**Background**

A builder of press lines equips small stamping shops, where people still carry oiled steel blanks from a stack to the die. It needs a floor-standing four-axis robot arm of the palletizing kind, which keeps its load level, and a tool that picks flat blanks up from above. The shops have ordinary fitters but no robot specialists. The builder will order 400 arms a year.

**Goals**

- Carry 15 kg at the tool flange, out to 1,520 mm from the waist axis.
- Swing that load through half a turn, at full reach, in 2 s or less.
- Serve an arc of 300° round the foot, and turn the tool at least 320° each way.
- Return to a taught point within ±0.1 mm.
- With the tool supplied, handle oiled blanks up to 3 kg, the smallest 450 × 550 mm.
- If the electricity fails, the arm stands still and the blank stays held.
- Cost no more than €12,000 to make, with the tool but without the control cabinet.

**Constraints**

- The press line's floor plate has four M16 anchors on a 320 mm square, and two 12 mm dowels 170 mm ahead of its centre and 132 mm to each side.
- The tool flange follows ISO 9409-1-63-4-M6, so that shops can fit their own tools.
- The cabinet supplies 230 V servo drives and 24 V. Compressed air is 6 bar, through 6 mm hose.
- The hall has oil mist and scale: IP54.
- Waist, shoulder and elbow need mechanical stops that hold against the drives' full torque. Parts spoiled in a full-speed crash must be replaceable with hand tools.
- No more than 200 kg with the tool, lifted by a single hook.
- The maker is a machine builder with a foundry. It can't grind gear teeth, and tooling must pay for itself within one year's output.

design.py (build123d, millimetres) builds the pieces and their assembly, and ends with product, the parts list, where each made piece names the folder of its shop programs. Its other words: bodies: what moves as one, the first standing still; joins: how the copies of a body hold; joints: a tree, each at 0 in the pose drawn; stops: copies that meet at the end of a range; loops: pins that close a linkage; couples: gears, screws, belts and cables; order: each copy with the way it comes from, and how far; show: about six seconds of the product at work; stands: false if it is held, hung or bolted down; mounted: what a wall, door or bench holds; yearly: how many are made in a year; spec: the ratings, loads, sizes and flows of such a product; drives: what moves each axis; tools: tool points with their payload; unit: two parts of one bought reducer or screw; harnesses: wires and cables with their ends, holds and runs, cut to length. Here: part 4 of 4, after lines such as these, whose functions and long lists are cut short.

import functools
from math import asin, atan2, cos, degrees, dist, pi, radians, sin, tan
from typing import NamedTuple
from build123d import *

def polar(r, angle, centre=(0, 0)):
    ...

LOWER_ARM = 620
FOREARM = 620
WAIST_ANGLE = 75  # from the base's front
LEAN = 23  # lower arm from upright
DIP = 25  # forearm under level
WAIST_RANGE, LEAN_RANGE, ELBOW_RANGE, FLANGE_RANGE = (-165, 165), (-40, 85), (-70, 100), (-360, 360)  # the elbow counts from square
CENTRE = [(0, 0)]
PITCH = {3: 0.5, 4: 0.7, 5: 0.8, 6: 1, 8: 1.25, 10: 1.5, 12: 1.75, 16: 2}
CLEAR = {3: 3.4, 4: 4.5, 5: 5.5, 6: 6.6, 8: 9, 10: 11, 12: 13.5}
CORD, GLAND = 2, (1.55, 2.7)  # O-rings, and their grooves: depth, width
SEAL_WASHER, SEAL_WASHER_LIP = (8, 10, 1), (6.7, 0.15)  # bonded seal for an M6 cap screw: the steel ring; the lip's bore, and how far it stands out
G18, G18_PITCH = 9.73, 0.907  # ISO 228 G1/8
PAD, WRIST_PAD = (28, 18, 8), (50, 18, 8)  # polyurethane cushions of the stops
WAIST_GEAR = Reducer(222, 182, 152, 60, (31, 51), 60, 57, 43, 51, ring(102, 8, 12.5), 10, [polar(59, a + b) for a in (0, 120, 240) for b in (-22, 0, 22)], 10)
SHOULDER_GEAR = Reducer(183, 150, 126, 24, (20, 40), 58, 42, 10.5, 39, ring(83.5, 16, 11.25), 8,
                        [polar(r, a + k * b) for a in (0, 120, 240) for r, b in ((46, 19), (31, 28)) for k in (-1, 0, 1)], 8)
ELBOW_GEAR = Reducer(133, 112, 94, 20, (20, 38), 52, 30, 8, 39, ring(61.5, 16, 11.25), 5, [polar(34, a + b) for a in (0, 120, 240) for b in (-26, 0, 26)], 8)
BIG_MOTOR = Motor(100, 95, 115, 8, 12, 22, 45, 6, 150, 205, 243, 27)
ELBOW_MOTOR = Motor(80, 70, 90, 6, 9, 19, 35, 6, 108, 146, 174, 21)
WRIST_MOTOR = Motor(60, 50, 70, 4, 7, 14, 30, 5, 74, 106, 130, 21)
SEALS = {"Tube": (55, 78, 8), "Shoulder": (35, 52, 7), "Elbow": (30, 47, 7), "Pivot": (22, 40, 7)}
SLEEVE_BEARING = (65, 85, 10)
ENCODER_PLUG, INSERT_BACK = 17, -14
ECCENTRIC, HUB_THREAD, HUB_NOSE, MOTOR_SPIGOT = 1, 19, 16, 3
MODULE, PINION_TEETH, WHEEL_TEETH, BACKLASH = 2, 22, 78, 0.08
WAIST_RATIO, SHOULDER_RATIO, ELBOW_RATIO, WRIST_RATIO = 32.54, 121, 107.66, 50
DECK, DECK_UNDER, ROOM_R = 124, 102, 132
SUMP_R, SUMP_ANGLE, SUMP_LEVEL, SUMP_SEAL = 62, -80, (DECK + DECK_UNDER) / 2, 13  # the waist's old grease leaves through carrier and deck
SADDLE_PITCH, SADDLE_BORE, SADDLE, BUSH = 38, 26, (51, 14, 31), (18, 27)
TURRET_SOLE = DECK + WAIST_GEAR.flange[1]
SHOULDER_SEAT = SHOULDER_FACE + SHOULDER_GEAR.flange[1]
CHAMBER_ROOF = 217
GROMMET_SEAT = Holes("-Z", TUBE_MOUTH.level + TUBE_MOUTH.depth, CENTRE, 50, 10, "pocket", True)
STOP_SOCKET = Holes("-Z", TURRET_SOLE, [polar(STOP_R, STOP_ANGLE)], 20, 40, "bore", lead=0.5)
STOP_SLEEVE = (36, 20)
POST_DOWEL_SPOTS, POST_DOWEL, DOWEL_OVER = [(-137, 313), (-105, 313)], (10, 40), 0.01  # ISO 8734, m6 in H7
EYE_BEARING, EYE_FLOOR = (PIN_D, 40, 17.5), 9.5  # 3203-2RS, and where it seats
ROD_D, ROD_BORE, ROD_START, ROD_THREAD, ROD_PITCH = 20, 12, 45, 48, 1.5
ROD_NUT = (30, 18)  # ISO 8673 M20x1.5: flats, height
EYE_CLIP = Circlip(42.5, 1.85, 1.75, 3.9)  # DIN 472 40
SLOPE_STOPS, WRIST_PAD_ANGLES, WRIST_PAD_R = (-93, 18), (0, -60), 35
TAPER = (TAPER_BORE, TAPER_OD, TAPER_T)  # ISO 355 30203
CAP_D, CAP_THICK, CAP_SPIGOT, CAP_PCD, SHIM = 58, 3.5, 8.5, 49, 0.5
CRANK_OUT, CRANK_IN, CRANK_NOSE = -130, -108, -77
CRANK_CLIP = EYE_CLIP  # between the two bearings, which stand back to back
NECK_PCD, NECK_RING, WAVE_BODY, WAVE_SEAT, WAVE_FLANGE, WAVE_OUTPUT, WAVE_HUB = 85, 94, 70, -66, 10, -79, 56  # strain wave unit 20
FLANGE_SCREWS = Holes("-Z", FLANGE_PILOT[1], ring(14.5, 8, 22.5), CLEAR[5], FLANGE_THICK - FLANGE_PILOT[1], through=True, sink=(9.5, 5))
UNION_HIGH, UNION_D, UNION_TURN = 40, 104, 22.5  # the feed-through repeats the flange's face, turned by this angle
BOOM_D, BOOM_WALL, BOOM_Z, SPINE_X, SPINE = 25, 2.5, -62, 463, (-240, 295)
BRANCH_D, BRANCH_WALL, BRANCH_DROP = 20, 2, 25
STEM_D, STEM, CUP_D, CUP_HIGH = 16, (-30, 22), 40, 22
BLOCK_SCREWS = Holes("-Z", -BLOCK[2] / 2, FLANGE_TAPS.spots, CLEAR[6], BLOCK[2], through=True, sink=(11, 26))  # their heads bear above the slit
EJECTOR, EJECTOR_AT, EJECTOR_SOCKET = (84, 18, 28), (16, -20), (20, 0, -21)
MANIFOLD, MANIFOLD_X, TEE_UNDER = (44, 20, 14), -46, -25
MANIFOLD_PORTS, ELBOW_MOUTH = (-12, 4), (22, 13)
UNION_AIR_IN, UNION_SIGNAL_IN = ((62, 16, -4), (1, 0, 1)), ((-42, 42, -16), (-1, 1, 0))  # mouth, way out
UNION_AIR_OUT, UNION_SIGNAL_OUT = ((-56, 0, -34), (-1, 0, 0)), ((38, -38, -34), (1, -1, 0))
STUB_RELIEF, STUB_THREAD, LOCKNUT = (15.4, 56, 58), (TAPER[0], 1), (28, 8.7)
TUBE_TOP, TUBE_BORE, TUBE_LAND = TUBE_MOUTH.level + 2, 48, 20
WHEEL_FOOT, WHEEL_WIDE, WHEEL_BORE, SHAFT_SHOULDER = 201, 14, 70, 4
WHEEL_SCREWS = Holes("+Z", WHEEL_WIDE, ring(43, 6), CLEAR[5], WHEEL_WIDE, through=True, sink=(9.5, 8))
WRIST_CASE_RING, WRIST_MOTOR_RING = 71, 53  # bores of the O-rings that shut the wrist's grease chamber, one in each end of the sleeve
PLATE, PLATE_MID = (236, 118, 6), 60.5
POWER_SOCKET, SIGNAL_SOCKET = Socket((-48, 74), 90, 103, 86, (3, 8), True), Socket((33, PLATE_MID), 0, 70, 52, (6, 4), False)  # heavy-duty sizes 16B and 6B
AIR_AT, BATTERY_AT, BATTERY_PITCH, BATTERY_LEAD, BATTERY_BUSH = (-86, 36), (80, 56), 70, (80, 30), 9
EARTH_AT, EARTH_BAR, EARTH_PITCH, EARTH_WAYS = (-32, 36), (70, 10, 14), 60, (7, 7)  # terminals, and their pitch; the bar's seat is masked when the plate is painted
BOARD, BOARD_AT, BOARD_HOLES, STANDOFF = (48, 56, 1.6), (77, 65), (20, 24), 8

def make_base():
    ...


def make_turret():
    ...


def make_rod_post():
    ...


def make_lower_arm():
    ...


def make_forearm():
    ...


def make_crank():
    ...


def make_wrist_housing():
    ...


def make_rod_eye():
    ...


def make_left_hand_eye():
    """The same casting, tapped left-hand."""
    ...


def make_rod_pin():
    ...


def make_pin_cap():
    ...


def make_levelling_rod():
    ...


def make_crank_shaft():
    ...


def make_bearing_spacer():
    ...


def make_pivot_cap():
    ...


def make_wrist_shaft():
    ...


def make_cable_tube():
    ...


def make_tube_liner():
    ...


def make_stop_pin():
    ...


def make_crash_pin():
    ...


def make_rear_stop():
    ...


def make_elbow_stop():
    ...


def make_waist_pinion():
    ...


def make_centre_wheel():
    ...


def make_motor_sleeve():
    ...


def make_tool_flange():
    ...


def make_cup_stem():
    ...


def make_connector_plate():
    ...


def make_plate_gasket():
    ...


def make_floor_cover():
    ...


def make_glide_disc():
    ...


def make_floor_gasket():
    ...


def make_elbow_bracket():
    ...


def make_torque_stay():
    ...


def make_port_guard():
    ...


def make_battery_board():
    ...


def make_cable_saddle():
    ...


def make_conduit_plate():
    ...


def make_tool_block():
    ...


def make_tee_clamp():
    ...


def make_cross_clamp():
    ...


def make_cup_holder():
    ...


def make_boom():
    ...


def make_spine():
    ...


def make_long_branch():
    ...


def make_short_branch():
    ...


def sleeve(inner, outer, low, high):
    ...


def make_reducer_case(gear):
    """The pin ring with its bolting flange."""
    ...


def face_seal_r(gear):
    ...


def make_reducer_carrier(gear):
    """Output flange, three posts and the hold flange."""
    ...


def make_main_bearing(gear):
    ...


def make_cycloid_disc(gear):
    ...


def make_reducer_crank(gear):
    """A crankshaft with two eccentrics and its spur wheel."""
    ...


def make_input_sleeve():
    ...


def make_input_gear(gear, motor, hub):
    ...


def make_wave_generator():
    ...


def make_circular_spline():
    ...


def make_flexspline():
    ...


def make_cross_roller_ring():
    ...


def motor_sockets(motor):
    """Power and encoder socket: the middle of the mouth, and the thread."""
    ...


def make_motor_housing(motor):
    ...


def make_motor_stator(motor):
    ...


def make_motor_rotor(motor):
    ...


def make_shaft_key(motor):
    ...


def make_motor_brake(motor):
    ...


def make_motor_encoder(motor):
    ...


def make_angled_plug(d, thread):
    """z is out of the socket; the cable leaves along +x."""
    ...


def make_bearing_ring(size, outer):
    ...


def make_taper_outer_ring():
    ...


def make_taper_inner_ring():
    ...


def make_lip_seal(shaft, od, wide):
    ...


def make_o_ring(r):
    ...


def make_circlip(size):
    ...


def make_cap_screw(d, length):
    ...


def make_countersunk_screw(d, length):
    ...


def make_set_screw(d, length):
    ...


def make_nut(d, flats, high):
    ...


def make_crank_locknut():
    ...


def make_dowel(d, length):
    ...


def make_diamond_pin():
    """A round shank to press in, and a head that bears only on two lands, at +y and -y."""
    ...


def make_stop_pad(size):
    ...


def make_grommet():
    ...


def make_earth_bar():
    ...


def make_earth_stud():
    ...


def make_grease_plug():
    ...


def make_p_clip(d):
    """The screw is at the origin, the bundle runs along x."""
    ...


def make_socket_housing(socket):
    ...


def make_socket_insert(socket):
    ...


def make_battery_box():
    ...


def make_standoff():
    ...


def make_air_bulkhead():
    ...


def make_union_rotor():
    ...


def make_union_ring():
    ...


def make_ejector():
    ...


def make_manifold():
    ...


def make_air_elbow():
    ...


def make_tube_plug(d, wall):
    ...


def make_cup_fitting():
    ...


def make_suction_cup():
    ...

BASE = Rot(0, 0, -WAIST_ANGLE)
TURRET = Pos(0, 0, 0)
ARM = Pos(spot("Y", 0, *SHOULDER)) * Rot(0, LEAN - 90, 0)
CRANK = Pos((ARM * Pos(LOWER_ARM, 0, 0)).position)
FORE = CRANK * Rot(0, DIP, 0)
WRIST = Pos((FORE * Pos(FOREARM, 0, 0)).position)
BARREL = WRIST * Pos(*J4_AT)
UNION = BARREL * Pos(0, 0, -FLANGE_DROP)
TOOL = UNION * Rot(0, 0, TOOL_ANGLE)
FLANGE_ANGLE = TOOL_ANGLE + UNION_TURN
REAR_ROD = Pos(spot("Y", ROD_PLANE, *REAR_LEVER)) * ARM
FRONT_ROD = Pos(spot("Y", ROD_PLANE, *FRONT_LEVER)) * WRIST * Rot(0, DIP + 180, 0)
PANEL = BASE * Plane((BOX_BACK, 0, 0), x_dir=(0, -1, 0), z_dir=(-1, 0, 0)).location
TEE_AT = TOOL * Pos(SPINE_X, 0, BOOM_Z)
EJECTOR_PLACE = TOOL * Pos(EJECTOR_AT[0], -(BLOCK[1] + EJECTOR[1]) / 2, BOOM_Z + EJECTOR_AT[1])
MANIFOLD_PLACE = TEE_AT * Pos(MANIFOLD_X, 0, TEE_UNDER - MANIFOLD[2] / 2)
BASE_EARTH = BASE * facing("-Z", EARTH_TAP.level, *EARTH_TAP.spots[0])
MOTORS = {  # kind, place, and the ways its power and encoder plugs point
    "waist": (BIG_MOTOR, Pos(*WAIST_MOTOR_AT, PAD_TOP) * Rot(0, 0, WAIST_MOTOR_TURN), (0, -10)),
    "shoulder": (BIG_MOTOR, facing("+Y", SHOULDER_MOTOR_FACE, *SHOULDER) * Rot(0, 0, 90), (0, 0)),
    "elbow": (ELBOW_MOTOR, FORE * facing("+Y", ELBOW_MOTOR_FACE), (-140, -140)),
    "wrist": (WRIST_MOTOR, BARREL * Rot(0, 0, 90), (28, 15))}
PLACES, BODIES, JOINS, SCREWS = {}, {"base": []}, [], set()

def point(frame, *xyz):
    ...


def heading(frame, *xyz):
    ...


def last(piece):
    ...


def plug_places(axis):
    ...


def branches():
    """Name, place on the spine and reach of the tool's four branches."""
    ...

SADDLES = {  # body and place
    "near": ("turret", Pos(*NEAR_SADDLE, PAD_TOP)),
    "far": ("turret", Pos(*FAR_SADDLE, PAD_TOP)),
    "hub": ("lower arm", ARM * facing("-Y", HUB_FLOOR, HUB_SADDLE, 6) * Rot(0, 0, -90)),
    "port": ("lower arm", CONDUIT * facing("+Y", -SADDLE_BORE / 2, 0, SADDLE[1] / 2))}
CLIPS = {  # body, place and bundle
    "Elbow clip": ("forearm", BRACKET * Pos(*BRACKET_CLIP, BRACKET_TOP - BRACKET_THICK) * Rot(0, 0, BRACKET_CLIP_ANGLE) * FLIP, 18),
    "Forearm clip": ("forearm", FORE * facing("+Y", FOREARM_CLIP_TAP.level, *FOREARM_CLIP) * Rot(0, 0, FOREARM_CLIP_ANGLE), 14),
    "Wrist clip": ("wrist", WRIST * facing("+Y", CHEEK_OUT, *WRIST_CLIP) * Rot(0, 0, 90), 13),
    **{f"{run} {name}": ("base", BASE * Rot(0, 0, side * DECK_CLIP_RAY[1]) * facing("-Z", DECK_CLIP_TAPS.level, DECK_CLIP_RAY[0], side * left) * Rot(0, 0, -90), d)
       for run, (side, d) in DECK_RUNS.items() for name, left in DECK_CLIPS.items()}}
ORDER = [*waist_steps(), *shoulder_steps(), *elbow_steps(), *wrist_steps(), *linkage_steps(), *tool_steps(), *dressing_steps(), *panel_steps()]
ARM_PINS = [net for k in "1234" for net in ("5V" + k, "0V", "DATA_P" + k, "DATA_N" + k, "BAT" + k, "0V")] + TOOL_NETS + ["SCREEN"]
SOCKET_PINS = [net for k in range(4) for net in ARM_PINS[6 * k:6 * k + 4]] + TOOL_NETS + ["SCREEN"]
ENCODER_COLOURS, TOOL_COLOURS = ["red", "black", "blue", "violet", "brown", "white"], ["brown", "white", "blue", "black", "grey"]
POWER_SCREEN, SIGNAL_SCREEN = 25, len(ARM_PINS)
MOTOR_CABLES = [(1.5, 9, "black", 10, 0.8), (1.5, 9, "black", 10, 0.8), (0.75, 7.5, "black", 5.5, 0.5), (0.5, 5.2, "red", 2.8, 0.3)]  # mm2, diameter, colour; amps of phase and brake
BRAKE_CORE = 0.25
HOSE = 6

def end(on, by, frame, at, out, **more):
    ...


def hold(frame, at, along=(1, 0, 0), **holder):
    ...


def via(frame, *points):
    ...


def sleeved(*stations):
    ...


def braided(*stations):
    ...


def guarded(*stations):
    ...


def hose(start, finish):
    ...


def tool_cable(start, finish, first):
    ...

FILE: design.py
def motor_wiring():
    """Both plugs and both cables of every motor. Under the grommet, in the shut base, all cables go on as loose cores, which take the waist's twist."""
    ends, wires, cables = {}, [], []
    housings = ("Main motor housing-1", "Main motor housing-2", "Elbow motor housing-1", "Wrist motor housing-1")
    for k, (axis, housing, (mm2, d, jacket, amps, brake)) in enumerate(zip(MOTORS, housings, MOTOR_CABLES)):
        size, (power, encoder) = MOTORS[axis][0].socket, plug_places(axis)
        plug = f"Power plug-{k + 1}" if k < 2 else f"Small power plug-{k - 1}"
        ends[axis + " power"] = end(housing, f"M{size - 4} 6", power, (1.8 * size, 0, size / 2 + 1), (1, 0, 0), drawn=plug, keyed="label")
        ends[axis + " encoder"] = end(housing, "M12 8", encoder, (1.8 * ENCODER_PLUG, 0, ENCODER_PLUG / 2 + 1), (1, 0, 0), drawn=f"Encoder plug-{k + 1}", keyed="label")
        leads = [(f"U{k + 1}", "1", "brown", mm2, amps), (f"V{k + 1}", "2", "black", mm2, amps), (f"W{k + 1}", "6", "grey", mm2, amps),
                 (f"BRAKE_P{k + 1}", "4", "red", BRAKE_CORE, brake), (f"BRAKE_N{k + 1}", "5", "white", BRAKE_CORE, brake), ("PE", "PE", "green-yellow", mm2, 0)]
        cables.append({"kind": f"4x{mm2}+2x{BRAKE_CORE} {jacket} screened PTFE robot cable", "d": d, "from": "jackets", "to": axis + " power",
                       "cores": [[net, str(6 * k + n), pin, f"{colour} {core} mm2", a] for n, (net, pin, colour, core, a) in enumerate(leads, 1)]
                       + [["MOTOR_SCREEN>PE", str(POWER_SCREEN), "PE", "bare 0.5 mm2", 0]]})  # the screen is clamped all round in the plug's shell, which is one with its PE contact
        wires += [[net, f"earth bar.{k + 1}" if net == "PE" else f"power socket.{6 * k + n}", f"jackets.{6 * k + n}", f"{core} mm2 {colour} PTFE 600 V", a]
                  for n, (net, _, colour, core, a) in enumerate(leads, 1)]
        cables.append({"kind": "6x0.14 screened PTFE robot cable", "from": "signal jackets", "to": axis + " encoder",
                       "cores": [[ARM_PINS[6 * k + n - 1], str(6 * k + n), str(n), colour, 0.15 if n < 3 else 0.01] for n, colour in enumerate(ENCODER_COLOURS, 1)]
                       + [["SCREEN", str(SIGNAL_SCREEN), "8", "bare", 0]]})  # the screen also meets the plug's shell
    wires += [[net, f"board.{n}", f"signal jackets.{n}", f"0.14 mm2 {colour} PTFE", 0.15]  # the encoders' cores stay twisted in pairs
              for n, (net, colour) in enumerate(zip(ARM_PINS, 4 * ENCODER_COLOURS + TOOL_COLOURS + ["yellow"]), 1)]
    wires.append(["MOTOR_SCREEN", "earth bar.7", f"jackets.{POWER_SCREEN}", "1.5 mm2 yellow PTFE 600 V", 0])  # the power braid's drain wire
    return ends, wires, cables


def arm_harness():
    """Made and tested on the bench. It is clamped with the waist in the middle of its range, so that it twists as far each way."""
    ends, wires, cables = motor_wiring()
    inward = (0, 0, -1)
    return {
        "name": "Arm", "after": last("Encoder plug"),
        "ends": {
            **ends,
            "power socket": end("Power socket housing-1", "heavy-duty 24", PANEL, (*POWER_SOCKET.at, PLATE[2] + INSERT_BACK), inward, drawn="Power socket insert-1", amps=16, keyed="coding pins",
                                fitted_in_place=True),  # its wired modules go down the tube one by one, and are then clipped into their frame
            **{name: {"by": "strip", "body": "turret", "at": [0, y, TUBE_TOP - down], "along": [0, 0, 1]}  # a crimped ferrule joins the cables' screens to the braid
               for name, y, down in (("jackets", 0, 4), ("signal jackets", -11, 34))},
            "board": {"board": "Battery board-1", "ref": "J3"},
            "earth bar": end("Earth bar-1", "spring", PANEL, (*EARTH_AT, -EARTH_BAR[2]), inward, row=heading(PANEL, 1, 0, 0), pitch=EARTH_WAYS[1]),
            "base earth": end("Earth stud-1", "ring M5", BASE_EARTH, (0, 0, 4), (-1, 0, 0), row=[0, 0, -1]),
            "air in": end("Air bulkhead-1", "fitting", PANEL, (*AIR_AT, PLATE[2] - 18), inward),
            "air out": end("Feed-through ring-1", "fitting", UNION, *UNION_AIR_IN),
            "signal": end("Feed-through ring-1", "M8 5", UNION, *UNION_SIGNAL_IN)},
        "holds": {
            **{name: hold(place, (0, 0, SADDLE_BORE / 2), (0, 1, 0), by=f"Cable bush-{k}") for k, (name, (_, place)) in enumerate(SADDLES.items(), 1)},
            "neck": hold(TURRET, (0, 0, GROMMET_SEAT.level + GROMMET_SEAT.depth / 2), (0, 0, 1), by="Waist grommet-1"),
            "waist fork": hold(TURRET, (-110, 190, 296), (-1, -0.35, 0.25)),
            **{name + " cuff": hold(SADDLES[name][1], (0, -SADDLE[1] - 4, SADDLE_BORE / 2 + 1), (0, 1, 0)) for name in ("near", "hub")},  # the conduit's ends
            **{name.lower(): hold(place, (0, d / 2 + 8, d / 2 + 2.1), by=name + "-1") for name, (_, place, d) in CLIPS.items()}},
        "runs": [
            braided("power socket", 235, *via(BASE, (-210, 42, 66), (-165, 0, 60), (-120, 35, 82)), "power screen clamp"),
            braided("board", 215, *via(BASE, (-195, -75, 55), (-160, -40, 35), (-125, -42, 72)), "signal screen clamp"),
            ["air in", 245, *via(BASE, (-205, 75, 28), (-170, 25, 28), (-130, 32, 70)), "power screen clamp"],
            braided("earth bar", 230, *via(BASE, (-210, 15, 30), (-165, -18, 36), (-125, 30, 74)), "power screen clamp"),
            ["base earth", 205, *via(BASE, (-150, -20, 80), (-200, -20, 55)), "earth bar"],
            braided("power screen clamp", 32, "power clip", 545, *via(BASE, (20, 102, 84), (85, 70, 55), (100, 5, 22), (50, -22, 20), (3, 0, 62), (0, 4, 130)), "jackets"),  # a slack turn rests on the glide disc
            braided("signal screen clamp", 32, "signal clip", 350, *via(BASE, (-15, -92, 82), (8, -80, 50), (2, -42, 38), (-4, -12, 68), (-4, -11, 130)), "signal jackets"),
            ["jackets", 12, "neck"],
            ["signal jackets", 44, "neck"],
            sleeved("neck", 200, [8, 60, 302], "far"),
            ["far", 195, [-15, 210, 268], "waist fork"],
            ["waist fork", 215, [-185, 148, 355], "waist power"],
            ["waist fork", 380, [-235, 135, 365], [-240, 110, 430], [-175, 105, 455], "waist encoder"],
            ["far", 155, [45, 205, 282], "shoulder power"],
            ["far", 225, [45, 255, 280], "shoulder encoder"],
            sleeved("neck", 170, [-6, -52, 296], "near"),
            ["near", 18, "near cuff"],
            guarded("near cuff", 450, [50, -185, 222], [165, -130, 275], "hub cuff"),
            ["hub cuff", 18, "hub"],
            sleeved("hub", 355, *via(ARM, (200, -70, 5), (320, -66, 10)), "port"),
            sleeved("port", 515, *via(ARM, (395, -25, 130), (435, 70, 115), (525, 125, 100), (630, 115, 105)), "elbow clip"),
            ["elbow clip", 215, *via(FORE, (40, 70, 95)), "elbow power"],
            ["elbow clip", 255, *via(FORE, (30, 75, 105), (55, 140, 90)), "elbow encoder"],
            sleeved("elbow clip", 630, *via(FORE, (45, 62, 72), (130, 60, 38), (190, 37, 30), (250, 5, 28), (400, 5, 20), (455, 37, 19)), "forearm clip"),
            ["forearm clip", 270, *via(WRIST, (-42, 61, -48), (2, 68, -70), (48, 73, -58)), "wrist clip"],  # all four cross the pivot in one loop, held at both ends
            ["wrist clip", 183, *via(WRIST, (45, 72, 42), (26, 66, 75), (50, 54, 102)), "wrist power"],
            ["wrist clip", 168, *via(WRIST, (58, 68, 60), (55, 58, 112)), "wrist encoder"],
            ["wrist clip", 265, *via(BARREL, (-15, 85, 36), (30, 75, 5), (80, 45, -35), (88, 20, -68)), "air out"],
            ["wrist clip", 265, *via(WRIST, (66, 102, 38), (60, 132, 0), (45, 105, -85)), "signal"]],
        "wires": [*wires, ["PE", "power socket.PE", "earth bar.5", "2.5 mm2 green-yellow"], ["PE", "earth bar.6", "base earth.1", "2.5 mm2 green-yellow"]],
        "cables": [*cables, tool_cable("signal jackets", "signal", 25), hose("air in", "air out")]}


def panel_harnesses():
    inward = (0, 0, -1)
    return [
        {"name": "Signal socket", "after": "Battery board-1",
         "ends": {"socket": end("Signal socket housing-1", "heavy-duty 24", PANEL, (*SIGNAL_SOCKET.at, PLATE[2] + INSERT_BACK), inward, drawn="Signal socket insert-1", amps=10, keyed="coding pins"),
                  "board": {"board": "Battery board-1", "ref": "J2"}},
         "runs": [{"via": ["socket", 120, *via(PANEL, (50, 76, -58)), "board"], "cover": "twisted"}],
         "wires": [[net, f"socket.{n}", f"board.{n}", "AWG26 " + ("red", "black", "blue", "violet")[(n - 1) % 4], 0.15] for n, net in enumerate(SOCKET_PINS, 1)]},
        {"name": "Battery", "after": "Battery board-1",
         "ends": {"cell": end("Battery box-1", "lead", PANEL, (*BATTERY_LEAD, PLATE[2] - 5), inward), "board": {"board": "Battery board-1", "ref": "J1"}},
         "runs": [["cell", 70, *via(PANEL, (74, 34, -40)), "board"]],
         "wires": [["CELL", "cell.1", "board.1", "AWG24 red", 0.01], ["0V", "cell.2", "board.2", "AWG24 black", 0.01]]}]


def tool_harnesses():
    port, side = EJECTOR[0] / 2 + 10, (BOOM_D + HOSE) / 2 + 0.2
    lines = [
        {"name": "Ejector air", "ends": {"a": end("Feed-through rotor-1", "fitting", TOOL, *UNION_AIR_OUT), "b": end("Ejector-1", "fitting", EJECTOR_PLACE, (-port, 0, 5), (-1, 0, 0))},
         "runs": [["a", 125, *via(TOOL, (-82, -23, -56)), "b"]], "cables": [hose("a", "b")]},
        {"name": "Ejector cable", "ends": {"a": end("Feed-through rotor-1", "lead", TOOL, *UNION_SIGNAL_OUT), "b": end("Ejector-1", "M8 5", EJECTOR_PLACE, EJECTOR_SOCKET, (1, 0, 0))},
         "runs": [["a", 165, *via(TOOL, (85, -76, -48), (112, -62, -74)), "b"]], "cables": [tool_cable("a", "b", 1)]},
        {"name": "Boom vacuum", "ends": {"a": end("Ejector-1", "fitting", EJECTOR_PLACE, (port, 0, 5), (1, 0, 0)), "b": end("Manifold-1", "fitting", MANIFOLD_PLACE, (-MANIFOLD[0] / 2 - 6, 0, 0), (-1, 0, 0))},
         "holds": {name: hold(TOOL, (x, *polar(side, angle, (0, BOOM_Z))), tie="Boom-1") for name, x, angle in (("first", 175, 225), ("second", 330, 260))},
         "runs": [["a", 114, "first", 156, "second", 64, "b"]], "cables": [hose("a", "b")]}]
    for k, (name, cross, turn, reach) in enumerate(branches()[::-1]):
        s, long, branch = (1, -1)[k % 2], turn == 0, cross * Pos(0, 0, -BRANCH_DROP) * Rot(0, 0, turn)
        way = [290 - 8 * s, *via(TEE_AT, (-20, s * 70, -40), (28, s * 110, -30), (40, s * 180, -18)), "tie", 98] if long else [165, *via(TEE_AT, (-38, s * 70, 0), (-50, s * 114, 18))]
        lines.append({"name": f"Cup hose {k + 1}",
                      "ends": {"a": end("Manifold-1", "fitting", MANIFOLD_PLACE, (MANIFOLD_PORTS[long], s * (MANIFOLD[1] / 2 + 6), 0), (0, s, 0)),
                               "b": end(f"Air elbow-{k + 1}", "fitting", branch, (reach - ELBOW_MOUTH[0], 0, STEM[1] + ELBOW_MOUTH[1]), (-1, 0, 0))},
                      "holds": {"tie": hold(branch, (90, *polar((BRANCH_D + HOSE) / 2 + 0.2, 135)), tie=f"{name}-{k - 1}")} if long else {},
                      "runs": [["a", *way, "b"]], "cables": [hose("a", "b")]})
    return lines


HARNESSES = [arm_harness(), *panel_harnesses(), *tool_harnesses()]


def placed(name, piece):
    return [place * piece for place in PLACES[name]]


if __name__ == "__main__":
    assembly = Compound(children=[
        *placed("Base", make_base()),  # Base
        *placed("Cable tube", make_cable_tube()),  # Cable tube
        *placed("Tube liner", make_tube_liner()),  # Tube liner
        *placed("Sump O-ring", make_o_ring((SUMP_SEAL - CORD) / 2)),  # Sump O-ring
        *placed("Turret", make_turret()),  # Turret
        *placed("Tube seal", make_lip_seal(*SEALS["Tube"])),  # Tube seal
        *placed("Waist reducer case", make_reducer_case(WAIST_GEAR)),  # Waist reducer case
        *placed("Waist reducer carrier", make_reducer_carrier(WAIST_GEAR)),  # Waist reducer carrier
        *placed("Waist main bearing", make_main_bearing(WAIST_GEAR)),  # Waist main bearing
        *placed("Waist cycloid disc", make_cycloid_disc(WAIST_GEAR)),  # Waist cycloid disc
        *placed("Waist reducer crank", make_reducer_crank(WAIST_GEAR)),  # Waist reducer crank
        *placed("Waist case O-ring", make_o_ring((WAIST_GEAR.body - GLAND[0]) / 2)),  # Waist case O-ring
        *placed("Waist face O-ring", make_o_ring(face_seal_r(WAIST_GEAR))),  # Waist face O-ring
        *placed("Sleeve bearing outer ring", make_bearing_ring(SLEEVE_BEARING, True)),  # Sleeve bearing outer ring
        *placed("Sleeve bearing inner ring", make_bearing_ring(SLEEVE_BEARING, False)),  # Sleeve bearing inner ring
        *placed("Waist input sleeve", make_input_sleeve()),  # Waist input sleeve
        *placed("Centre wheel", make_centre_wheel()),  # Centre wheel
        *placed("Stop pin", make_stop_pin()),  # Stop pin
        *placed("Stop sleeve", sleeve(STOP_SOCKET.d, STOP_SLEEVE[0], -STOP_SLEEVE[1], 0)),  # Stop sleeve
        *placed("Crash pin", make_crash_pin()),  # Crash pin
        *placed("Set screw M8x12", make_set_screw(8, 12)),  # Set screw M8x12
        *placed("Motor O-ring", make_o_ring((BIG_MOTOR.pilot - CORD) / 2)),  # Motor O-ring
        *placed("Main motor housing", make_motor_housing(BIG_MOTOR)),  # Main motor housing
        *placed("Main motor stator", make_motor_stator(BIG_MOTOR)),  # Main motor stator
        *placed("Main motor brake", make_motor_brake(BIG_MOTOR)),  # Main motor brake
        *placed("Main motor encoder", make_motor_encoder(BIG_MOTOR)),  # Main motor encoder
        *placed("Main motor rotor", make_motor_rotor(BIG_MOTOR)),  # Main motor rotor
        *placed("Main motor key", make_shaft_key(BIG_MOTOR)),  # Main motor key
        *placed("Waist pinion", make_waist_pinion()),  # Waist pinion
        *placed("Pinion washer", sleeve(CLEAR[6], 30, 0, 3)),  # Pinion washer
        *placed("Grease plug", make_grease_plug()),  # Grease plug
        *placed("Rod post", make_rod_post()),  # Rod post
        *placed("Rod pin", make_rod_pin()),  # Rod pin
        *placed("Post dowel", make_dowel(POST_DOWEL[0] + DOWEL_OVER, POST_DOWEL[1])),  # Post dowel
        *placed("Rear stop", make_rear_stop()),  # Rear stop
        *placed("Elbow stop", make_elbow_stop()),  # Elbow stop
        *placed("Rear pad", make_stop_pad(PAD)),  # Rear pad
        *placed("Front pad", make_stop_pad(PAD)),  # Front pad
        *placed("Arm pad", make_stop_pad(PAD)),  # Arm pad
        *placed("Wrist pad", make_stop_pad(WRIST_PAD)),  # Wrist pad
        *placed("Shoulder seal", make_lip_seal(*SEALS["Shoulder"])),  # Shoulder seal
        *placed("Shoulder reducer case", make_reducer_case(SHOULDER_GEAR)),  # Shoulder reducer case
        *placed("Shoulder reducer carrier", make_reducer_carrier(SHOULDER_GEAR)),  # Shoulder reducer carrier
        *placed("Shoulder main bearing", make_main_bearing(SHOULDER_GEAR)),  # Shoulder main bearing
        *placed("Shoulder cycloid disc", make_cycloid_disc(SHOULDER_GEAR)),  # Shoulder cycloid disc
        *placed("Shoulder reducer crank", make_reducer_crank(SHOULDER_GEAR)),  # Shoulder reducer crank
        *placed("Shoulder case O-ring", make_o_ring((SHOULDER_GEAR.body - GLAND[0]) / 2)),  # Shoulder case O-ring
        *placed("Shoulder face O-ring", make_o_ring(face_seal_r(SHOULDER_GEAR))),  # Shoulder face O-ring
        *placed("Shoulder input gear", make_input_gear(SHOULDER_GEAR, BIG_MOTOR, SEALS["Shoulder"][0])),  # Shoulder input gear
        *placed("Seal washer ring", sleeve(*SEAL_WASHER[:2], 0, SEAL_WASHER[2])),  # Seal washer ring
        *placed("Seal washer lip", sleeve(SEAL_WASHER_LIP[0], SEAL_WASHER[0], -SEAL_WASHER_LIP[1], SEAL_WASHER[2] + SEAL_WASHER_LIP[1])),  # Seal washer lip
        *placed("Lower arm", make_lower_arm()),  # Lower arm
        *placed("Conduit plate", make_conduit_plate()),  # Conduit plate
        *placed("Forearm", make_forearm()),  # Forearm
        *placed("Elbow seal", make_lip_seal(*SEALS["Elbow"])),  # Elbow seal
        *placed("Elbow reducer case", make_reducer_case(ELBOW_GEAR)),  # Elbow reducer case
        *placed("Elbow reducer carrier", make_reducer_carrier(ELBOW_GEAR)),  # Elbow reducer carrier
        *placed("Elbow main bearing", make_main_bearing(ELBOW_GEAR)),  # Elbow main bearing
        *placed("Elbow cycloid disc", make_cycloid_disc(ELBOW_GEAR)),  # Elbow cycloid disc
        *placed("Elbow reducer crank", make_reducer_crank(ELBOW_GEAR)),  # Elbow reducer crank
        *placed("Elbow case O-ring", make_o_ring((ELBOW_GEAR.body - GLAND[0]) / 2)),  # Elbow case O-ring
        *placed("Elbow face O-ring", make_o_ring(face_seal_r(ELBOW_GEAR))),  # Elbow face O-ring
        *placed("Elbow bracket", make_elbow_bracket()),  # Elbow bracket
        *placed("Elbow motor housing", make_motor_housing(ELBOW_MOTOR)),  # Elbow motor housing
        *placed("Elbow motor stator", make_motor_stator(ELBOW_MOTOR)),  # Elbow motor stator
        *placed("Elbow motor brake", make_motor_brake(ELBOW_MOTOR)),  # Elbow motor brake
        *placed("Elbow motor encoder", make_motor_encoder(ELBOW_MOTOR)),  # Elbow motor encoder
        *placed("Elbow motor rotor", make_motor_rotor(ELBOW_MOTOR)),  # Elbow motor rotor
        *placed("Elbow motor key", make_shaft_key(ELBOW_MOTOR)),  # Elbow motor key
        *placed("Elbow input gear", make_input_gear(ELBOW_GEAR, ELBOW_MOTOR, SEALS["Elbow"][0])),  # Elbow input gear
        *placed("Port guard", make_port_guard()),  # Port guard
        *placed("Crank shaft", make_crank_shaft()),  # Crank shaft
        *placed("Wrist housing", make_wrist_housing()),  # Wrist housing
        *placed("Motor sleeve", make_motor_sleeve()),  # Motor sleeve
        *placed("Wrist case O-ring", make_o_ring((WRIST_CASE_RING + CORD) / 2)),  # Wrist case O-ring
        *placed("Wrist motor O-ring", make_o_ring((WRIST_MOTOR_RING + CORD) / 2)),  # Wrist motor O-ring
        *placed("Circular spline", make_circular_spline()),  # Circular spline
        *placed("Cross roller ring", make_cross_roller_ring()),  # Cross roller ring
        *placed("Flexspline", make_flexspline()),  # Flexspline
        *placed("Wrist motor housing", make_motor_housing(WRIST_MOTOR)),  # Wrist motor housing
        *placed("Wrist motor stator", make_motor_stator(WRIST_MOTOR)),  # Wrist motor stator
        *placed("Wrist motor brake", make_motor_brake(WRIST_MOTOR)),  # Wrist motor brake
        *placed("Wrist motor encoder", make_motor_encoder(WRIST_MOTOR)),  # Wrist motor encoder
        *placed("Wrist motor rotor", make_motor_rotor(WRIST_MOTOR)),  # Wrist motor rotor
        *placed("Wrist motor key", make_shaft_key(WRIST_MOTOR)),  # Wrist motor key
        *placed("Wave generator", make_wave_generator()),  # Wave generator
        *placed("Tool flange", make_tool_flange()),  # Tool flange
        *placed("Wrist shaft", make_wrist_shaft()),  # Wrist shaft
        *placed("Pivot seal", make_lip_seal(*SEALS["Pivot"])),  # Pivot seal
        *placed("Taper roller outer ring", make_taper_outer_ring()),  # Taper roller outer ring
        *placed("Taper roller inner ring", make_taper_inner_ring()),  # Taper roller inner ring
        *placed("Pivot shim", sleeve(28, TAPER[1] - 0.1, 0, SHIM)),  # Pivot shim
        *placed("Pivot cap", make_pivot_cap()),  # Pivot cap
        *placed("Levelling rod", make_levelling_rod()),  # Levelling rod
        *placed("Rod nut", make_nut(ROD_D, *ROD_NUT)),  # Rod nut
        *placed("Rod eye", make_rod_eye()),  # Rod eye
        *placed("Eye bearing outer ring", make_bearing_ring(EYE_BEARING, True)),  # Eye bearing outer ring
        *placed("Eye bearing inner ring", make_bearing_ring(EYE_BEARING, False)),  # Eye bearing inner ring
        *placed("Eye circlip", make_circlip(EYE_CLIP)),  # Eye circlip
        *placed("Left hand nut", make_nut(ROD_D, *ROD_NUT)),  # Left hand nut
        *placed("Left hand eye", make_left_hand_eye()),  # Left hand eye
        *placed("Pin cap", make_pin_cap()),  # Pin cap
        *placed("Crank", make_crank()),  # Crank
        *placed("Crank circlip", make_circlip(CRANK_CLIP)),  # Crank circlip
        *placed("Bearing spacer", make_bearing_spacer()),  # Bearing spacer
        *placed("Crank locknut", make_crank_locknut()),  # Crank locknut
        *placed("Flange dowel", make_diamond_pin()),  # Flange dowel
        *placed("Feed-through rotor", make_union_rotor()),  # Feed-through rotor
        *placed("Feed-through ring", make_union_ring()),  # Feed-through ring
        *placed("Torque stay", make_torque_stay()),  # Torque stay
        *placed("Tool block", make_tool_block()),  # Tool block
        *placed("Boom", make_boom()),  # Boom
        *placed("Ejector", make_ejector()),  # Ejector
        *placed("Tee clamp", make_tee_clamp()),  # Tee clamp
        *placed("Spine", make_spine()),  # Spine
        *placed("Tube plug", make_tube_plug(BOOM_D, BOOM_WALL)),  # Tube plug
        *placed("Manifold", make_manifold()),  # Manifold
        *placed("Cross clamp", make_cross_clamp()),  # Cross clamp
        *placed("Short branch", make_short_branch()),  # Short branch
        *placed("Branch plug", make_tube_plug(BRANCH_D, BRANCH_WALL)),  # Branch plug
        *placed("Cup holder", make_cup_holder()),  # Cup holder
        *placed("Cup stem", make_cup_stem()),  # Cup stem
        *placed("Air elbow", make_air_elbow()),  # Air elbow
        *placed("Cup fitting", make_cup_fitting()),  # Cup fitting
        *placed("Suction cup", make_suction_cup()),  # Suction cup
        *placed("Long branch", make_long_branch()),  # Long branch
        *placed("Power plug", make_angled_plug(BIG_MOTOR.socket, BIG_MOTOR.socket - 4)),  # Power plug
        *placed("Encoder plug", make_angled_plug(ENCODER_PLUG, 12)),  # Encoder plug
        *placed("Small power plug", make_angled_plug(ELBOW_MOTOR.socket, ELBOW_MOTOR.socket - 4)),  # Small power plug
        *placed("Cable saddle", make_cable_saddle()),  # Cable saddle
        *placed("Cable bush", sleeve(*BUSH, 0, SADDLE[1])),  # Cable bush
        *placed("Waist grommet", make_grommet()),  # Waist grommet
        *placed("Elbow clip", make_p_clip(CLIPS["Elbow clip"][2])),  # Elbow clip
        *placed("Clip nut", make_nut(5, 8, 4.7)),  # Clip nut
        *placed("Forearm clip", make_p_clip(CLIPS["Forearm clip"][2])),  # Forearm clip
        *placed("Wrist clip", make_p_clip(CLIPS["Wrist clip"][2])),  # Wrist clip
        *placed("Power clip", make_p_clip(CLIPS["Power clip"][2])),  # Power clip
        *placed("Power screen clamp", make_p_clip(CLIPS["Power screen clamp"][2])),  # Power screen clamp
        *placed("Signal clip", make_p_clip(CLIPS["Signal clip"][2])),  # Signal clip
        *placed("Signal screen clamp", make_p_clip(CLIPS["Signal screen clamp"][2])),  # Signal screen clamp
        *placed("Floor gasket", make_floor_gasket()),  # Floor gasket
        *placed("Floor cover", make_floor_cover()),  # Floor cover
        *placed("Glide disc", make_glide_disc()),  # Glide disc
        *placed("Earth bar", make_earth_bar()),  # Earth bar
        *placed("Earth stud", make_earth_stud()),  # Earth stud
        *placed("Earth washer", sleeve(5.3, 10, 0, 0.6)),  # Earth washer
        *placed("Earth nut", make_nut(5, 8, 4.7)),  # Earth nut
        *placed("Plate gasket", make_plate_gasket()),  # Plate gasket
        *placed("Connector plate", make_connector_plate()),  # Connector plate
        *placed("Power socket housing", make_socket_housing(POWER_SOCKET)),  # Power socket housing
        *placed("Power socket insert", make_socket_insert(POWER_SOCKET)),  # Power socket insert
        *placed("Signal socket housing", make_socket_housing(SIGNAL_SOCKET)),  # Signal socket housing
        *placed("Signal socket insert", make_socket_insert(SIGNAL_SOCKET)),  # Signal socket insert
        *placed("Battery box", make_battery_box()),  # Battery box
        *placed("Air bulkhead", make_air_bulkhead()),  # Air bulkhead
        *placed("Standoff", make_standoff()),  # Standoff
        *placed("Battery board", make_battery_board()),  # Battery board
        *placed("Screw M3x6", make_cap_screw(3, 6)),  # Screw M3x6
        *placed("Countersunk screw M3x10", make_countersunk_screw(3, 10)),  # Countersunk screw M3x10
        *placed("Screw M4x10", make_cap_screw(4, 10)),  # Screw M4x10
        *placed("Screw M4x12", make_cap_screw(4, 12)),  # Screw M4x12
        *placed("Screw M4x16", make_cap_screw(4, 16)),  # Screw M4x16
        *placed("Screw M4x20", make_cap_screw(4, 20)),  # Screw M4x20
        *placed("Screw M4x25", make_cap_screw(4, 25)),  # Screw M4x25
        *placed("Screw M5x10", make_cap_screw(5, 10)),  # Screw M5x10
        *placed("Screw M5x12", make_cap_screw(5, 12)),  # Screw M5x12
        *placed("Screw M5x16", make_cap_screw(5, 16)),  # Screw M5x16
        *placed("Screw M5x20", make_cap_screw(5, 20)),  # Screw M5x20
        *placed("Screw M5x25", make_cap_screw(5, 25)),  # Screw M5x25
        *placed("Screw M5x30", make_cap_screw(5, 30)),  # Screw M5x30
        *placed("Screw M5x35", make_cap_screw(5, 35)),  # Screw M5x35
        *placed("Screw M6x20", make_cap_screw(6, 20)),  # Screw M6x20
        *placed("Countersunk screw M6x20", make_countersunk_screw(6, 20)),  # Countersunk screw M6x20
        *placed("Screw M6x30", make_cap_screw(6, 30)),  # Screw M6x30
        *placed("Screw M8x25", make_cap_screw(8, 25)),  # Screw M8x25
        *placed("Screw M8x30", make_cap_screw(8, 30)),  # Screw M8x30
        *placed("Screw M8x35", make_cap_screw(8, 35)),  # Screw M8x35
        *placed("Screw M8x40", make_cap_screw(8, 40)),  # Screw M8x40
        *placed("Screw M8x45", make_cap_screw(8, 45)),  # Screw M8x45
        *placed("Screw M10x35", make_cap_screw(10, 35)),  # Screw M10x35
    ])


def made(material, finish, *names):
    return {name: {"folder": name.lower().replace(" ", "_"), "material": material, "finish": finish} for name in names}


def bought(name, material, finish, grams, *threads, **more):
    return {"bought": name, "material": material, "finish": finish, "grams": grams, **({"threads": list(threads)} if threads else {}), **more}


def thread(d, start, end, male=False, pitch=None):
    return {"male": male, "d": d, "pitch": pitch or PITCH[d], "from": list(start), "to": list(end)}


def tapped(d, spots, low, high):
    return [thread(d, (*p, low), (*p, high)) for p in spots]


def reducer_pieces(name, title, gear, grams):
    steel, seal = "bearing steel 100Cr6", "rubber NBR"
    return {f"{name} reducer case": bought(title, "ductile iron", ORANGE, round(grams * 0.42)),
            f"{name} reducer carrier": bought(title, "ductile iron", "ground steel", round(grams * 0.31), *tapped(gear.hub_screw, gear.hub_spots, 0, HUB_THREAD)),
            f"{name} main bearing": bought(title, steel, "bright steel", round(grams * 0.022)),
            f"{name} cycloid disc": bought(title, steel, "ground steel", round(grams * 0.09)),
            f"{name} reducer crank": bought(title, steel, "blackened steel", round(grams * 0.015)),
            f"{name} case O-ring": bought(f"O-ring {gear.body - 4} x 2, NBR", seal, "black rubber", 2),
            f"{name} face O-ring": bought(f"O-ring {2 * face_seal_r(gear) - 2:g} x 2, NBR", seal, "black rubber", 1)}


def motor_pieces(name, title, motor, grams):
    sockets = [thread(d, point(place, 0, 0, -8), point(place, 0, 0, 0), True, 1) for place, d in motor_sockets(motor)]
    return {f"{name} motor housing": bought(title, "aluminium A380", "black paint", round(grams * 0.24), *sockets),
            f"{name} motor stator": bought(title, "copper", "copper", round(grams * 0.38)),
            f"{name} motor rotor": bought(title, "steel C45", "bright steel", round(grams * 0.22), *tapped(motor.key, CENTRE, -motor.shaft_length, 18 - motor.shaft_length)),
            f"{name} motor brake": bought(title, "steel C45", "zinc steel", round(grams * 0.14)),
            f"{name} motor encoder": bought(title, "PBT-GF30", "green plastic", round(grams * 0.02)),
            f"{name} motor key": bought(f"parallel key DIN6885 A {motor.key} x {motor.key} x {motor.shaft_length - 10}", "steel C45", "bright steel", round(motor.key ** 2 * motor.shaft_length / 180))}


ORANGE, ALUMINIUM = "#e8931c paint", "aluminium 6061-T6"
WAIST_UNIT = "hollow cycloidal reducer size 50C, 32.54 to 1, 490 N m"
SHOULDER_UNIT = "cycloidal reducer size 60N, 121 to 1, 600 N m"
ELBOW_UNIT = "cycloidal reducer size 25N, 107.66 to 1, 245 N m"
WRIST_UNIT = "strain wave reducer unit size 20 with crossed roller bearing, 50 to 1, 33 N m"
BONDED_SEAL = "bonded seal M6, 6.7 x 10 x 1, nitrile"
FEED_THROUGH = "rotary feed-through for robot flanges, 1 air passage 10 bar, 5 slip rings 24 V 1 A"
SOCKETS = {"Power": ("modular heavy-duty panel connector size 16B, male, four 6-pole crimp modules with pin contacts in a frame with leading PE contacts, 500 V 16 A, IP65", 150), "Signal": ("heavy-duty panel socket size 6B, 24 crimp contacts, 10 A, IP65", 90)}
CUP = "bellows suction cup 40 mm, 1.5 folds, nitrile, anti-slip tread, G1/8 male, 45 N"  # the tread holds 30 N sideways on oiled sheet

product = {
    "name": "Four-axis press-tending robot, 15 kg, 1520 mm",
    "yearly": 400,
    "pieces": {
        **made("ductile iron", ORANGE, "Base", "Turret", "Rod post", "Lower arm"),  # 320 MPa yield at least
        **made("aluminium A356", ORANGE, "Forearm", "Crank", "Wrist housing"),  # temper T6, 165 MPa yield at least
        **made("cast steel", ORANGE, "Rod eye", "Left hand eye"),
        **made("structural steel S355", ORANGE, "Levelling rod", "Connector plate", "Elbow bracket"),
        **made("alloy steel 42CrMo4", "bright steel", "Rod pin", "Crank shaft"),
        **made("alloy steel 42CrMo4", "blackened steel", "Stop pin"),
        **made("alloy steel 42CrMo4", "black paint", "Rear stop", "Elbow stop"),
        **made("alloy steel 42CrMo4", "ground steel", "Wrist shaft"),
        **made("steel C45", "bright steel", "Bearing spacer", "Cable tube"),
        **made("steel C45", ORANGE, "Pin cap"),
        **made("steel C45", "blackened steel", "Tool flange"),
        **made("case-hardening steel 16MnCr5", "ground steel", "Waist pinion", "Centre wheel"),  # bore and faces are ground; with no gear grinder, the flanks stay as hobbed
        **made(ALUMINIUM, ORANGE, "Pivot cap", "Motor sleeve"),
        **made("structural steel S355", "zinc steel", "Torque stay", "Crash pin"),
        **made("galvanised steel DX51D", "zinc steel", "Floor cover"),
        **made("rubber NBR", "black rubber", "Plate gasket", "Floor gasket"),

        **made("acetal (POM)", "black plastic", "Port guard", "Cable saddle", "Tube liner"),
        **made("PET", "white plastic", "Glide disc"),
        **made("FR4", "green", "Battery board"),
        **made(ALUMINIUM, "black anodised", "Tool block", "Conduit plate"),
        **made(ALUMINIUM, "aluminium", "Tee clamp", "Cross clamp", "Cup holder", "Cup stem", "Boom", "Spine", "Long branch", "Short branch"),
        **reducer_pieces("Waist", WAIST_UNIT, WAIST_GEAR, 13800),
        **reducer_pieces("Shoulder", SHOULDER_UNIT, SHOULDER_GEAR, 8900),
        **reducer_pieces("Elbow", ELBOW_UNIT, ELBOW_GEAR, 3800),
        "Waist input sleeve": bought(WAIST_UNIT, "case-hardening steel 16MnCr5", "ground steel", 680, *tapped(5, WHEEL_SCREWS.spots, WAIST_GEAR.length + 11, WHEEL_FOOT - DECK)),
        "Shoulder input gear": bought(SHOULDER_UNIT, "case-hardening steel 16MnCr5", "ground steel", 240),
        "Elbow input gear": bought(ELBOW_UNIT, "case-hardening steel 16MnCr5", "ground steel", 140),
        "Circular spline": bought(WRIST_UNIT, "ductile iron", ORANGE, 520),
        "Cross roller ring": bought(WRIST_UNIT, "bearing steel 100Cr6", "ground steel", 80),
        "Flexspline": bought(WRIST_UNIT, "alloy steel 42CrMo4", "blackened steel", 250, *tapped(5, FLANGE_SCREWS.spots, WAVE_OUTPUT, WAVE_OUTPUT + 12)),
        "Wave generator": bought(WRIST_UNIT, "bearing steel 100Cr6", "bright steel", 150),
        **motor_pieces("Main", "AC servo motor 2 kW 230 V, 6.4 N m, 100 frame, with 24 V brake and absolute encoder", BIG_MOTOR, 7500),
        **motor_pieces("Elbow", "AC servo motor 1 kW 230 V, 3.2 N m, 80 frame, with 24 V brake and absolute encoder", ELBOW_MOTOR, 3700),
        **motor_pieces("Wrist", "AC servo motor 400 W 230 V, 1.27 N m, 60 frame, with 24 V brake and absolute encoder", WRIST_MOTOR, 1700),
        "Sleeve bearing outer ring": bought("ball bearing 6813, 65 x 85 x 10", "bearing steel 100Cr6", "ground steel", 85),
        "Sleeve bearing inner ring": bought("ball bearing 6813, 65 x 85 x 10", "bearing steel 100Cr6", "ground steel", 45),
        "Eye bearing outer ring": bought("double-row ball bearing 3203-2RS, 17 x 40 x 17.5", "bearing steel 100Cr6", "ground steel", 66),
        "Eye bearing inner ring": bought("double-row ball bearing 3203-2RS, 17 x 40 x 17.5", "bearing steel 100Cr6", "ground steel", 30),
        "Taper roller outer ring": bought("taper roller bearing 30203, 17 x 40 x 13.25", "bearing steel 100Cr6", "ground steel", 28),
        "Taper roller inner ring": bought("taper roller bearing 30203, 17 x 40 x 13.25", "bearing steel 100Cr6", "ground steel", 50),
        **{name + " seal": bought("rotary shaft seal {} x {} x {}, type A, nbr".format(*size), "rubber", "black rubber", round(size[1] ** 2 / 140)) for name, size in SEALS.items()},
        "Eye circlip": bought("bore circlip DIN 472 40 x 1.75, groove 42.5 x 1.85", "spring steel", "blackened spring steel", 5, flexible=True),
        "Pinion washer": bought("shaft end washer 6.6 x 30 x 3", "steel C45", "blackened steel", 16),
        "Grease plug": bought("screw plug DIN 906 M10x1", "steel C45", ORANGE, 4, thread(10, (0, 0, 0), (0, 0, -8), True, 1)),
        "Stop sleeve": bought("polyurethane bush 20 x 36 x 20, 95 Shore A", "TPU", "#8a5a3c plastic", 17),
        **{name + " pad": bought("polyurethane buffer pad {} x {} x {}, 95 Shore A".format(*size), "TPU", colour + " plastic", grams)
           for name, size, colour, grams in (("Rear", PAD, "#d8cdb4", 5), ("Front", PAD, "#e8931c", 5), ("Arm", PAD, "#e8931c", 5), ("Wrist", WRIST_PAD, "#e8931c", 9))},
        "Rod nut": bought("hexagon nut ISO 8673 M20x1.5, right-hand", "steel C45", ORANGE, 64, thread(ROD_D, (0, 0, 0), (0, 0, ROD_NUT[1]), pitch=ROD_PITCH)),
        "Left hand nut": bought("hexagon nut ISO 8673 M20x1.5-LH, left-hand", "steel C45", ORANGE, 64, {**thread(ROD_D, (0, 0, 0), (0, 0, ROD_NUT[1]), pitch=ROD_PITCH), "hand": "left"}),
        "Crank locknut": bought("self-locking bearing nut GUK M17x1", "steel C45", "zinc steel", 19, thread(STUB_THREAD[0], (0, 0, 0), (0, 0, LOCKNUT[1]), pitch=STUB_THREAD[1])),
        "Crank circlip": bought("bore circlip DIN 472 40 x 1.75, groove 42.5 x 1.85", "spring steel", "blackened spring steel", 5, flexible=True),
        "Pivot shim": bought("shim ring 28 x 40 x 0.5, steel, DIN 988", "spring steel", "bright steel", 2.5),  # a pack, chosen at fitting for 0.03 of preload
        "Motor O-ring": bought("O-ring 91 x 2, NBR", "rubber NBR", "black rubber", 1),
        "Sump O-ring": bought("O-ring 9 x 2, NBR", "rubber NBR", "black rubber", 0.1),
        "Wrist case O-ring": bought(f"O-ring {WRIST_CASE_RING} x {CORD}, NBR", "rubber NBR", "black rubber", 0.9),
        "Wrist motor O-ring": bought(f"O-ring {WRIST_MOTOR_RING} x {CORD}, NBR", "rubber NBR", "black rubber", 0.7),
        "Seal washer ring": bought(BONDED_SEAL, "steel DC01", "zinc steel", 0.22),
        "Seal washer lip": bought(BONDED_SEAL, "rubber NBR", "black rubber", 0.02),
        "Post dowel": bought("hardened dowel pin {} m6 x {}, steel, ISO 8734".format(*POST_DOWEL), "hardened steel, 60 HRC", "ground steel", 24.7),
        "Flange dowel": bought("hardened diamond locating pin 6 x 12, shank m6, head f7", "hardened steel, 60 HRC", "ground steel", 2),
        "Set screw M8x12": {"bought": "ISO4026 M8x12"},
        "Countersunk screw M3x10": {"bought": "ISO10642 M3x10", "finish": ORANGE},
        "Countersunk screw M6x20": {"bought": "ISO10642 M6x20", "finish": ORANGE},
        **{f"Screw M{d}x{length}": {"bought": f"ISO4762 M{d}x{length}", "finish": ORANGE if (d, length) in ((8, 30), (8, 40)) else "blackened steel"} for d, length in sorted(SCREWS)},  # class 12.9
        "Power plug": bought("angled screened power plug M23, 5 pins and PE, 28 A, IP67", "zinc", "black plastic", 110, thread(23, (0, 0, -7), (0, 0, 0), pitch=1)),
        "Small power plug": bought("angled screened power plug M17, 5 pins and PE, 14 A, IP67", "zinc", "black plastic", 55, thread(17, (0, 0, -7), (0, 0, 0), pitch=1)),
        "Encoder plug": bought("angled screened plug M12, 8 pins, 2 A", "zinc", "nickel", 25, thread(12, (0, 0, -7), (0, 0, 0), pitch=1)),
        **{f"{name} socket housing": bought(title, "aluminium A380", "grey paint", grams) for name, (title, grams) in SOCKETS.items()},
        **{f"{name} socket insert": bought(title, "PC", "light grey plastic", grams - 30) for name, (title, grams) in SOCKETS.items()},
        "Battery box": bought("battery box with lithium cell ER26500 3.6 V 8.5 Ah and leads", "ABS", "black plastic", 85),
        "Standoff": bought("hexagon standoff M3 x 8, male-female", "brass C360", "nickel", 2, thread(3, (0, 0, 0), (0, 0, -6), True), *tapped(3, CENTRE, STANDOFF - 6, STANDOFF)),
        "Earth stud": bought("earth stud M5 with collar", "brass C360", "brass", 6, thread(5, (0, 0, 0), (0, 0, -6), True), thread(5, (0, 0, 4), (0, 0, 14), True)),
        "Earth washer": bought("toothed lock washer DIN 6797 A 5.3", "spring steel", "zinc steel", 0.3),
        "Earth nut": {"bought": "ISO4032 M5"},
        "Earth bar": bought("earth bar with 7 spring terminals, 0.5 to 4 mm2, tinned", "brass C360", "tin", 60),
        "Clip nut": {"bought": "ISO4032 M5"},
        "Cable bush": bought("slit rubber clamp insert 18 x 27 x 14", "rubber NBR", "black rubber", 5),
        "Waist grommet": bought("split multi-cable grommet for a 50 mm hole, 10 cables, IP54", "rubber NBR", "grey rubber", 24),
        **{name: bought(f"bare screen clamp, {d} mm braid, M5, tinned", "copper", "tin", d / 2) if "screen" in name else bought(f"narrow cushioned cable clamp, {d} mm bundle, M5", "steel DC01", "black rubber", d / 2 + 2)
           for name, (_, _, d) in CLIPS.items()},
        "Tube plug": bought("ribbed end cap for tube 25 x 2.5", "LDPE", "black plastic", 2),
        "Branch plug": bought("ribbed end cap for tube 20 x 2", "LDPE", "black plastic", 1.5),
        "Air bulkhead": bought("push-in bulkhead union, 6 mm tube, M14x1, 10 bar", "brass C360", "nickel", 28, thread(14, (0, 0, 0), (0, 0, -18), True, 1)),
        "Feed-through rotor": bought(FEED_THROUGH, ALUMINIUM, "dark grey paint", 430, *tapped(6, BLOCK_SCREWS.spots, -UNION_HIGH, 15 - UNION_HIGH)),
        "Feed-through ring": bought(FEED_THROUGH, ALUMINIUM, "grey paint", 260),
        "Ejector": bought("vacuum ejector, 6 mm ports, 6 bar, with silencer, non-return valve, vacuum switch and two 24 V 1 W solenoid valves: suction normally open, blow-off normally closed", ALUMINIUM, "aluminium", 160),
        "Manifold": bought("push-in manifold, 6 mm tube, 1 inlet, 4 outlets", "PBT-GF30", "light grey plastic", 25),
        "Air elbow": bought("push-in elbow G1/8, 6 mm tube, 10 bar", "brass C360", "nickel", 16, thread(G18, (0, 0, 0), (0, 0, -7), True, G18_PITCH)),
        "Cup fitting": bought(CUP, "brass C360", "nickel", 12, thread(G18, (0, 0, 0), (0, 0, 7.5), True, G18_PITCH)),
        "Suction cup": bought(CUP, "rubber NBR", "#c8323a plastic", 9)},
    "bodies": BODIES,
    "joins": JOINS,
    # The driven ranges are the controller's; cushioned stops are met 3 degrees beyond both ends of waist and elbow, and 1 beyond the shoulder's.
    # Shoulder and elbow together keep the forearm between 15 over and 90 under level; the wrist pivot's stops lie 3 degrees beyond that, at every lean.
    "joints": [
        {"name": "waist", "type": "hinge", "on": "base", "moves": "turret", "at": [0, 0, TURRET_SOLE], "axis": [0, 0, 1], "range": [a - WAIST_ANGLE for a in WAIST_RANGE]},
        {"name": "shoulder", "type": "hinge", "on": "turret", "moves": "lower arm", "at": point(ARM, 0, SHOULDER_SEAT, 0), "axis": [0, 1, 0], "range": [a - LEAN for a in LEAN_RANGE]},
        {"name": "elbow", "type": "hinge", "on": "lower arm", "moves": "forearm", "at": point(CRANK, 0, 0, 0), "axis": [0, -1, 0], "range": [a + DIP - LEAN for a in ELBOW_RANGE]},
        {"name": "flange", "type": "hinge", "on": "wrist", "moves": "tool", "at": point(BARREL, 0, 0, WAVE_SEAT), "axis": [0, 0, 1], "range": [a - FLANGE_ANGLE for a in FLANGE_RANGE]},
        {"name": "crank pivot", "type": "hinge", "on": "lower arm", "moves": "crank", "at": point(CRANK, 0, CRANK_IN, 0), "axis": [0, 1, 0]},
        {"name": "wrist pivot", "type": "hinge", "on": "forearm", "moves": "wrist", "at": point(WRIST, 0, 0, 0), "axis": [0, 1, 0], "range": [slope + DIP for slope in SLOPE_STOPS]},
        {"name": "rear rod pivot", "type": "hinge", "on": "turret", "moves": "rear rod", "at": point(REAR_ROD, 0, 0, 0), "axis": [0, 1, 0]},
        {"name": "front rod pivot", "type": "hinge", "on": "crank", "moves": "front rod", "at": point(FRONT_ROD, FOREARM, 0, 0), "axis": [0, 1, 0]},
        {"name": "waist sleeve", "type": "hinge", "on": "turret", "moves": "waist sleeve", "at": [0, 0, CHAMBER_ROOF], "axis": [0, 0, 1]},
        *[{"name": axis + " rotor", "type": "hinge", "on": body, "moves": axis + " rotor", "at": point(MOTORS[axis][1], 0, 0, 0), "axis": heading(MOTORS[axis][1], 0, 0, 1)}
          for axis, body in zip(MOTORS, ("turret", "turret", "forearm", "wrist"))]],
    "stops": [{"joint": "wrist pivot", "at": slope + DIP, "between": [f"Wrist pad-{k}", "Forearm-1"]} for k, slope in enumerate(SLOPE_STOPS, 1)],
    "loops": [{"between": ["rear rod", "crank"], "at": point(REAR_ROD, LOWER_ARM, 0, 0), "axis": [0, 1, 0]},
              {"between": ["front rod", "wrist"], "at": point(FRONT_ROD, 0, 0, 0), "axis": [0, 1, 0]}],
    "couples": [
        {"follows": "waist sleeve", "drive": "waist", "ratio": -WAIST_RATIO, "between": ["Waist input sleeve-1", "Waist reducer crank-1"], "unit": True},
        {"follows": "waist rotor", "drive": "waist sleeve", "ratio": -WHEEL_TEETH / PINION_TEETH, "between": ["Waist pinion-1", "Centre wheel-1"]},
        {"follows": "shoulder rotor", "drive": "shoulder", "ratio": SHOULDER_RATIO, "between": ["Shoulder input gear-1", "Shoulder reducer crank-1"], "unit": True},
        {"follows": "elbow rotor", "drive": "elbow", "ratio": ELBOW_RATIO, "between": ["Elbow input gear-1", "Elbow reducer crank-1"], "unit": True},
        {"follows": "wrist rotor", "drive": "flange", "ratio": -WRIST_RATIO, "between": ["Wave generator-1", "Flexspline-1"], "unit": True}],
    "drives": [
        {"joint": "waist", "by": ["Main motor stator-1", "Main motor rotor-1"], "rated": 490, "peak": 1225, "speed": 175, "brake": True},
        {"joint": "shoulder", "by": ["Main motor stator-2", "Main motor rotor-2"], "rated": 600, "peak": 1500, "speed": 165, "brake": True},
        {"joint": "elbow", "by": ["Elbow motor stator-1", "Elbow motor rotor-1"], "rated": 245, "peak": 612, "speed": 155, "brake": True},
        {"joint": "flange", "by": ["Wrist motor stator-1", "Wrist motor rotor-1"], "rated": 33, "peak": 73, "speed": 330, "brake": True}],
    # 15 kg is the flange's rating. This suction tool takes blanks to 3 kg, with the path's acceleration set to 15 m/s2 at most: its cups then hold twice the load.
    "tools": [{"on": "Tool flange-1", "at": point(TOOL, 0, 0, 0), "payload_kg": 15}],
    "harnesses": HARNESSES,
    "order": ORDER,  # screws go in with thread locker; grease plugs, air fittings and threads through the connector plate with sealant
    "show": [
        {"move": {"shoulder": -16, "elbow": 4}, "seconds": 1},
        {"move": {"waist": -170, "flange": 120, "shoulder": -22, "elbow": -8}, "seconds": 1.6},
        {"move": {"shoulder": 30, "elbow": 36}, "seconds": 1},
        {"move": {"shoulder": 30, "elbow": 36}, "seconds": 0.2},
        {"move": {"shoulder": -16, "elbow": 4}, "seconds": 0.8},
        {"move": {"waist": 0, "flange": 0}, "seconds": 1.4},
        {"move": {"shoulder": 0, "elbow": 0}, "seconds": 0.7}],
    "stands": False,
    "mounted": ["Base-1"],  # by four M16 anchors and two dowels, which belong to the site
    "spec": {"grams": 164000,  # an estimate: about 160 kg, and 4 kg for the tool
             "ip": 54,  # the base is shut by two gaskets and the grommet; the open ways in the arms hold only sheathed cables
             "mates": [["Tool flange-1", "PCD 63"]],
             "flows": [{"of": "air", "bar": 0.8, "in": point(cup, 0, 0, -10), "out": point(elbow, ELBOW_MOUTH[0] - 2, 0, ELBOW_MOUTH[1]), "bore": 3}  # 0.8 bar of vacuum
                       for cup, elbow in zip(PLACES["Cup fitting"], PLACES["Air elbow"])]}}
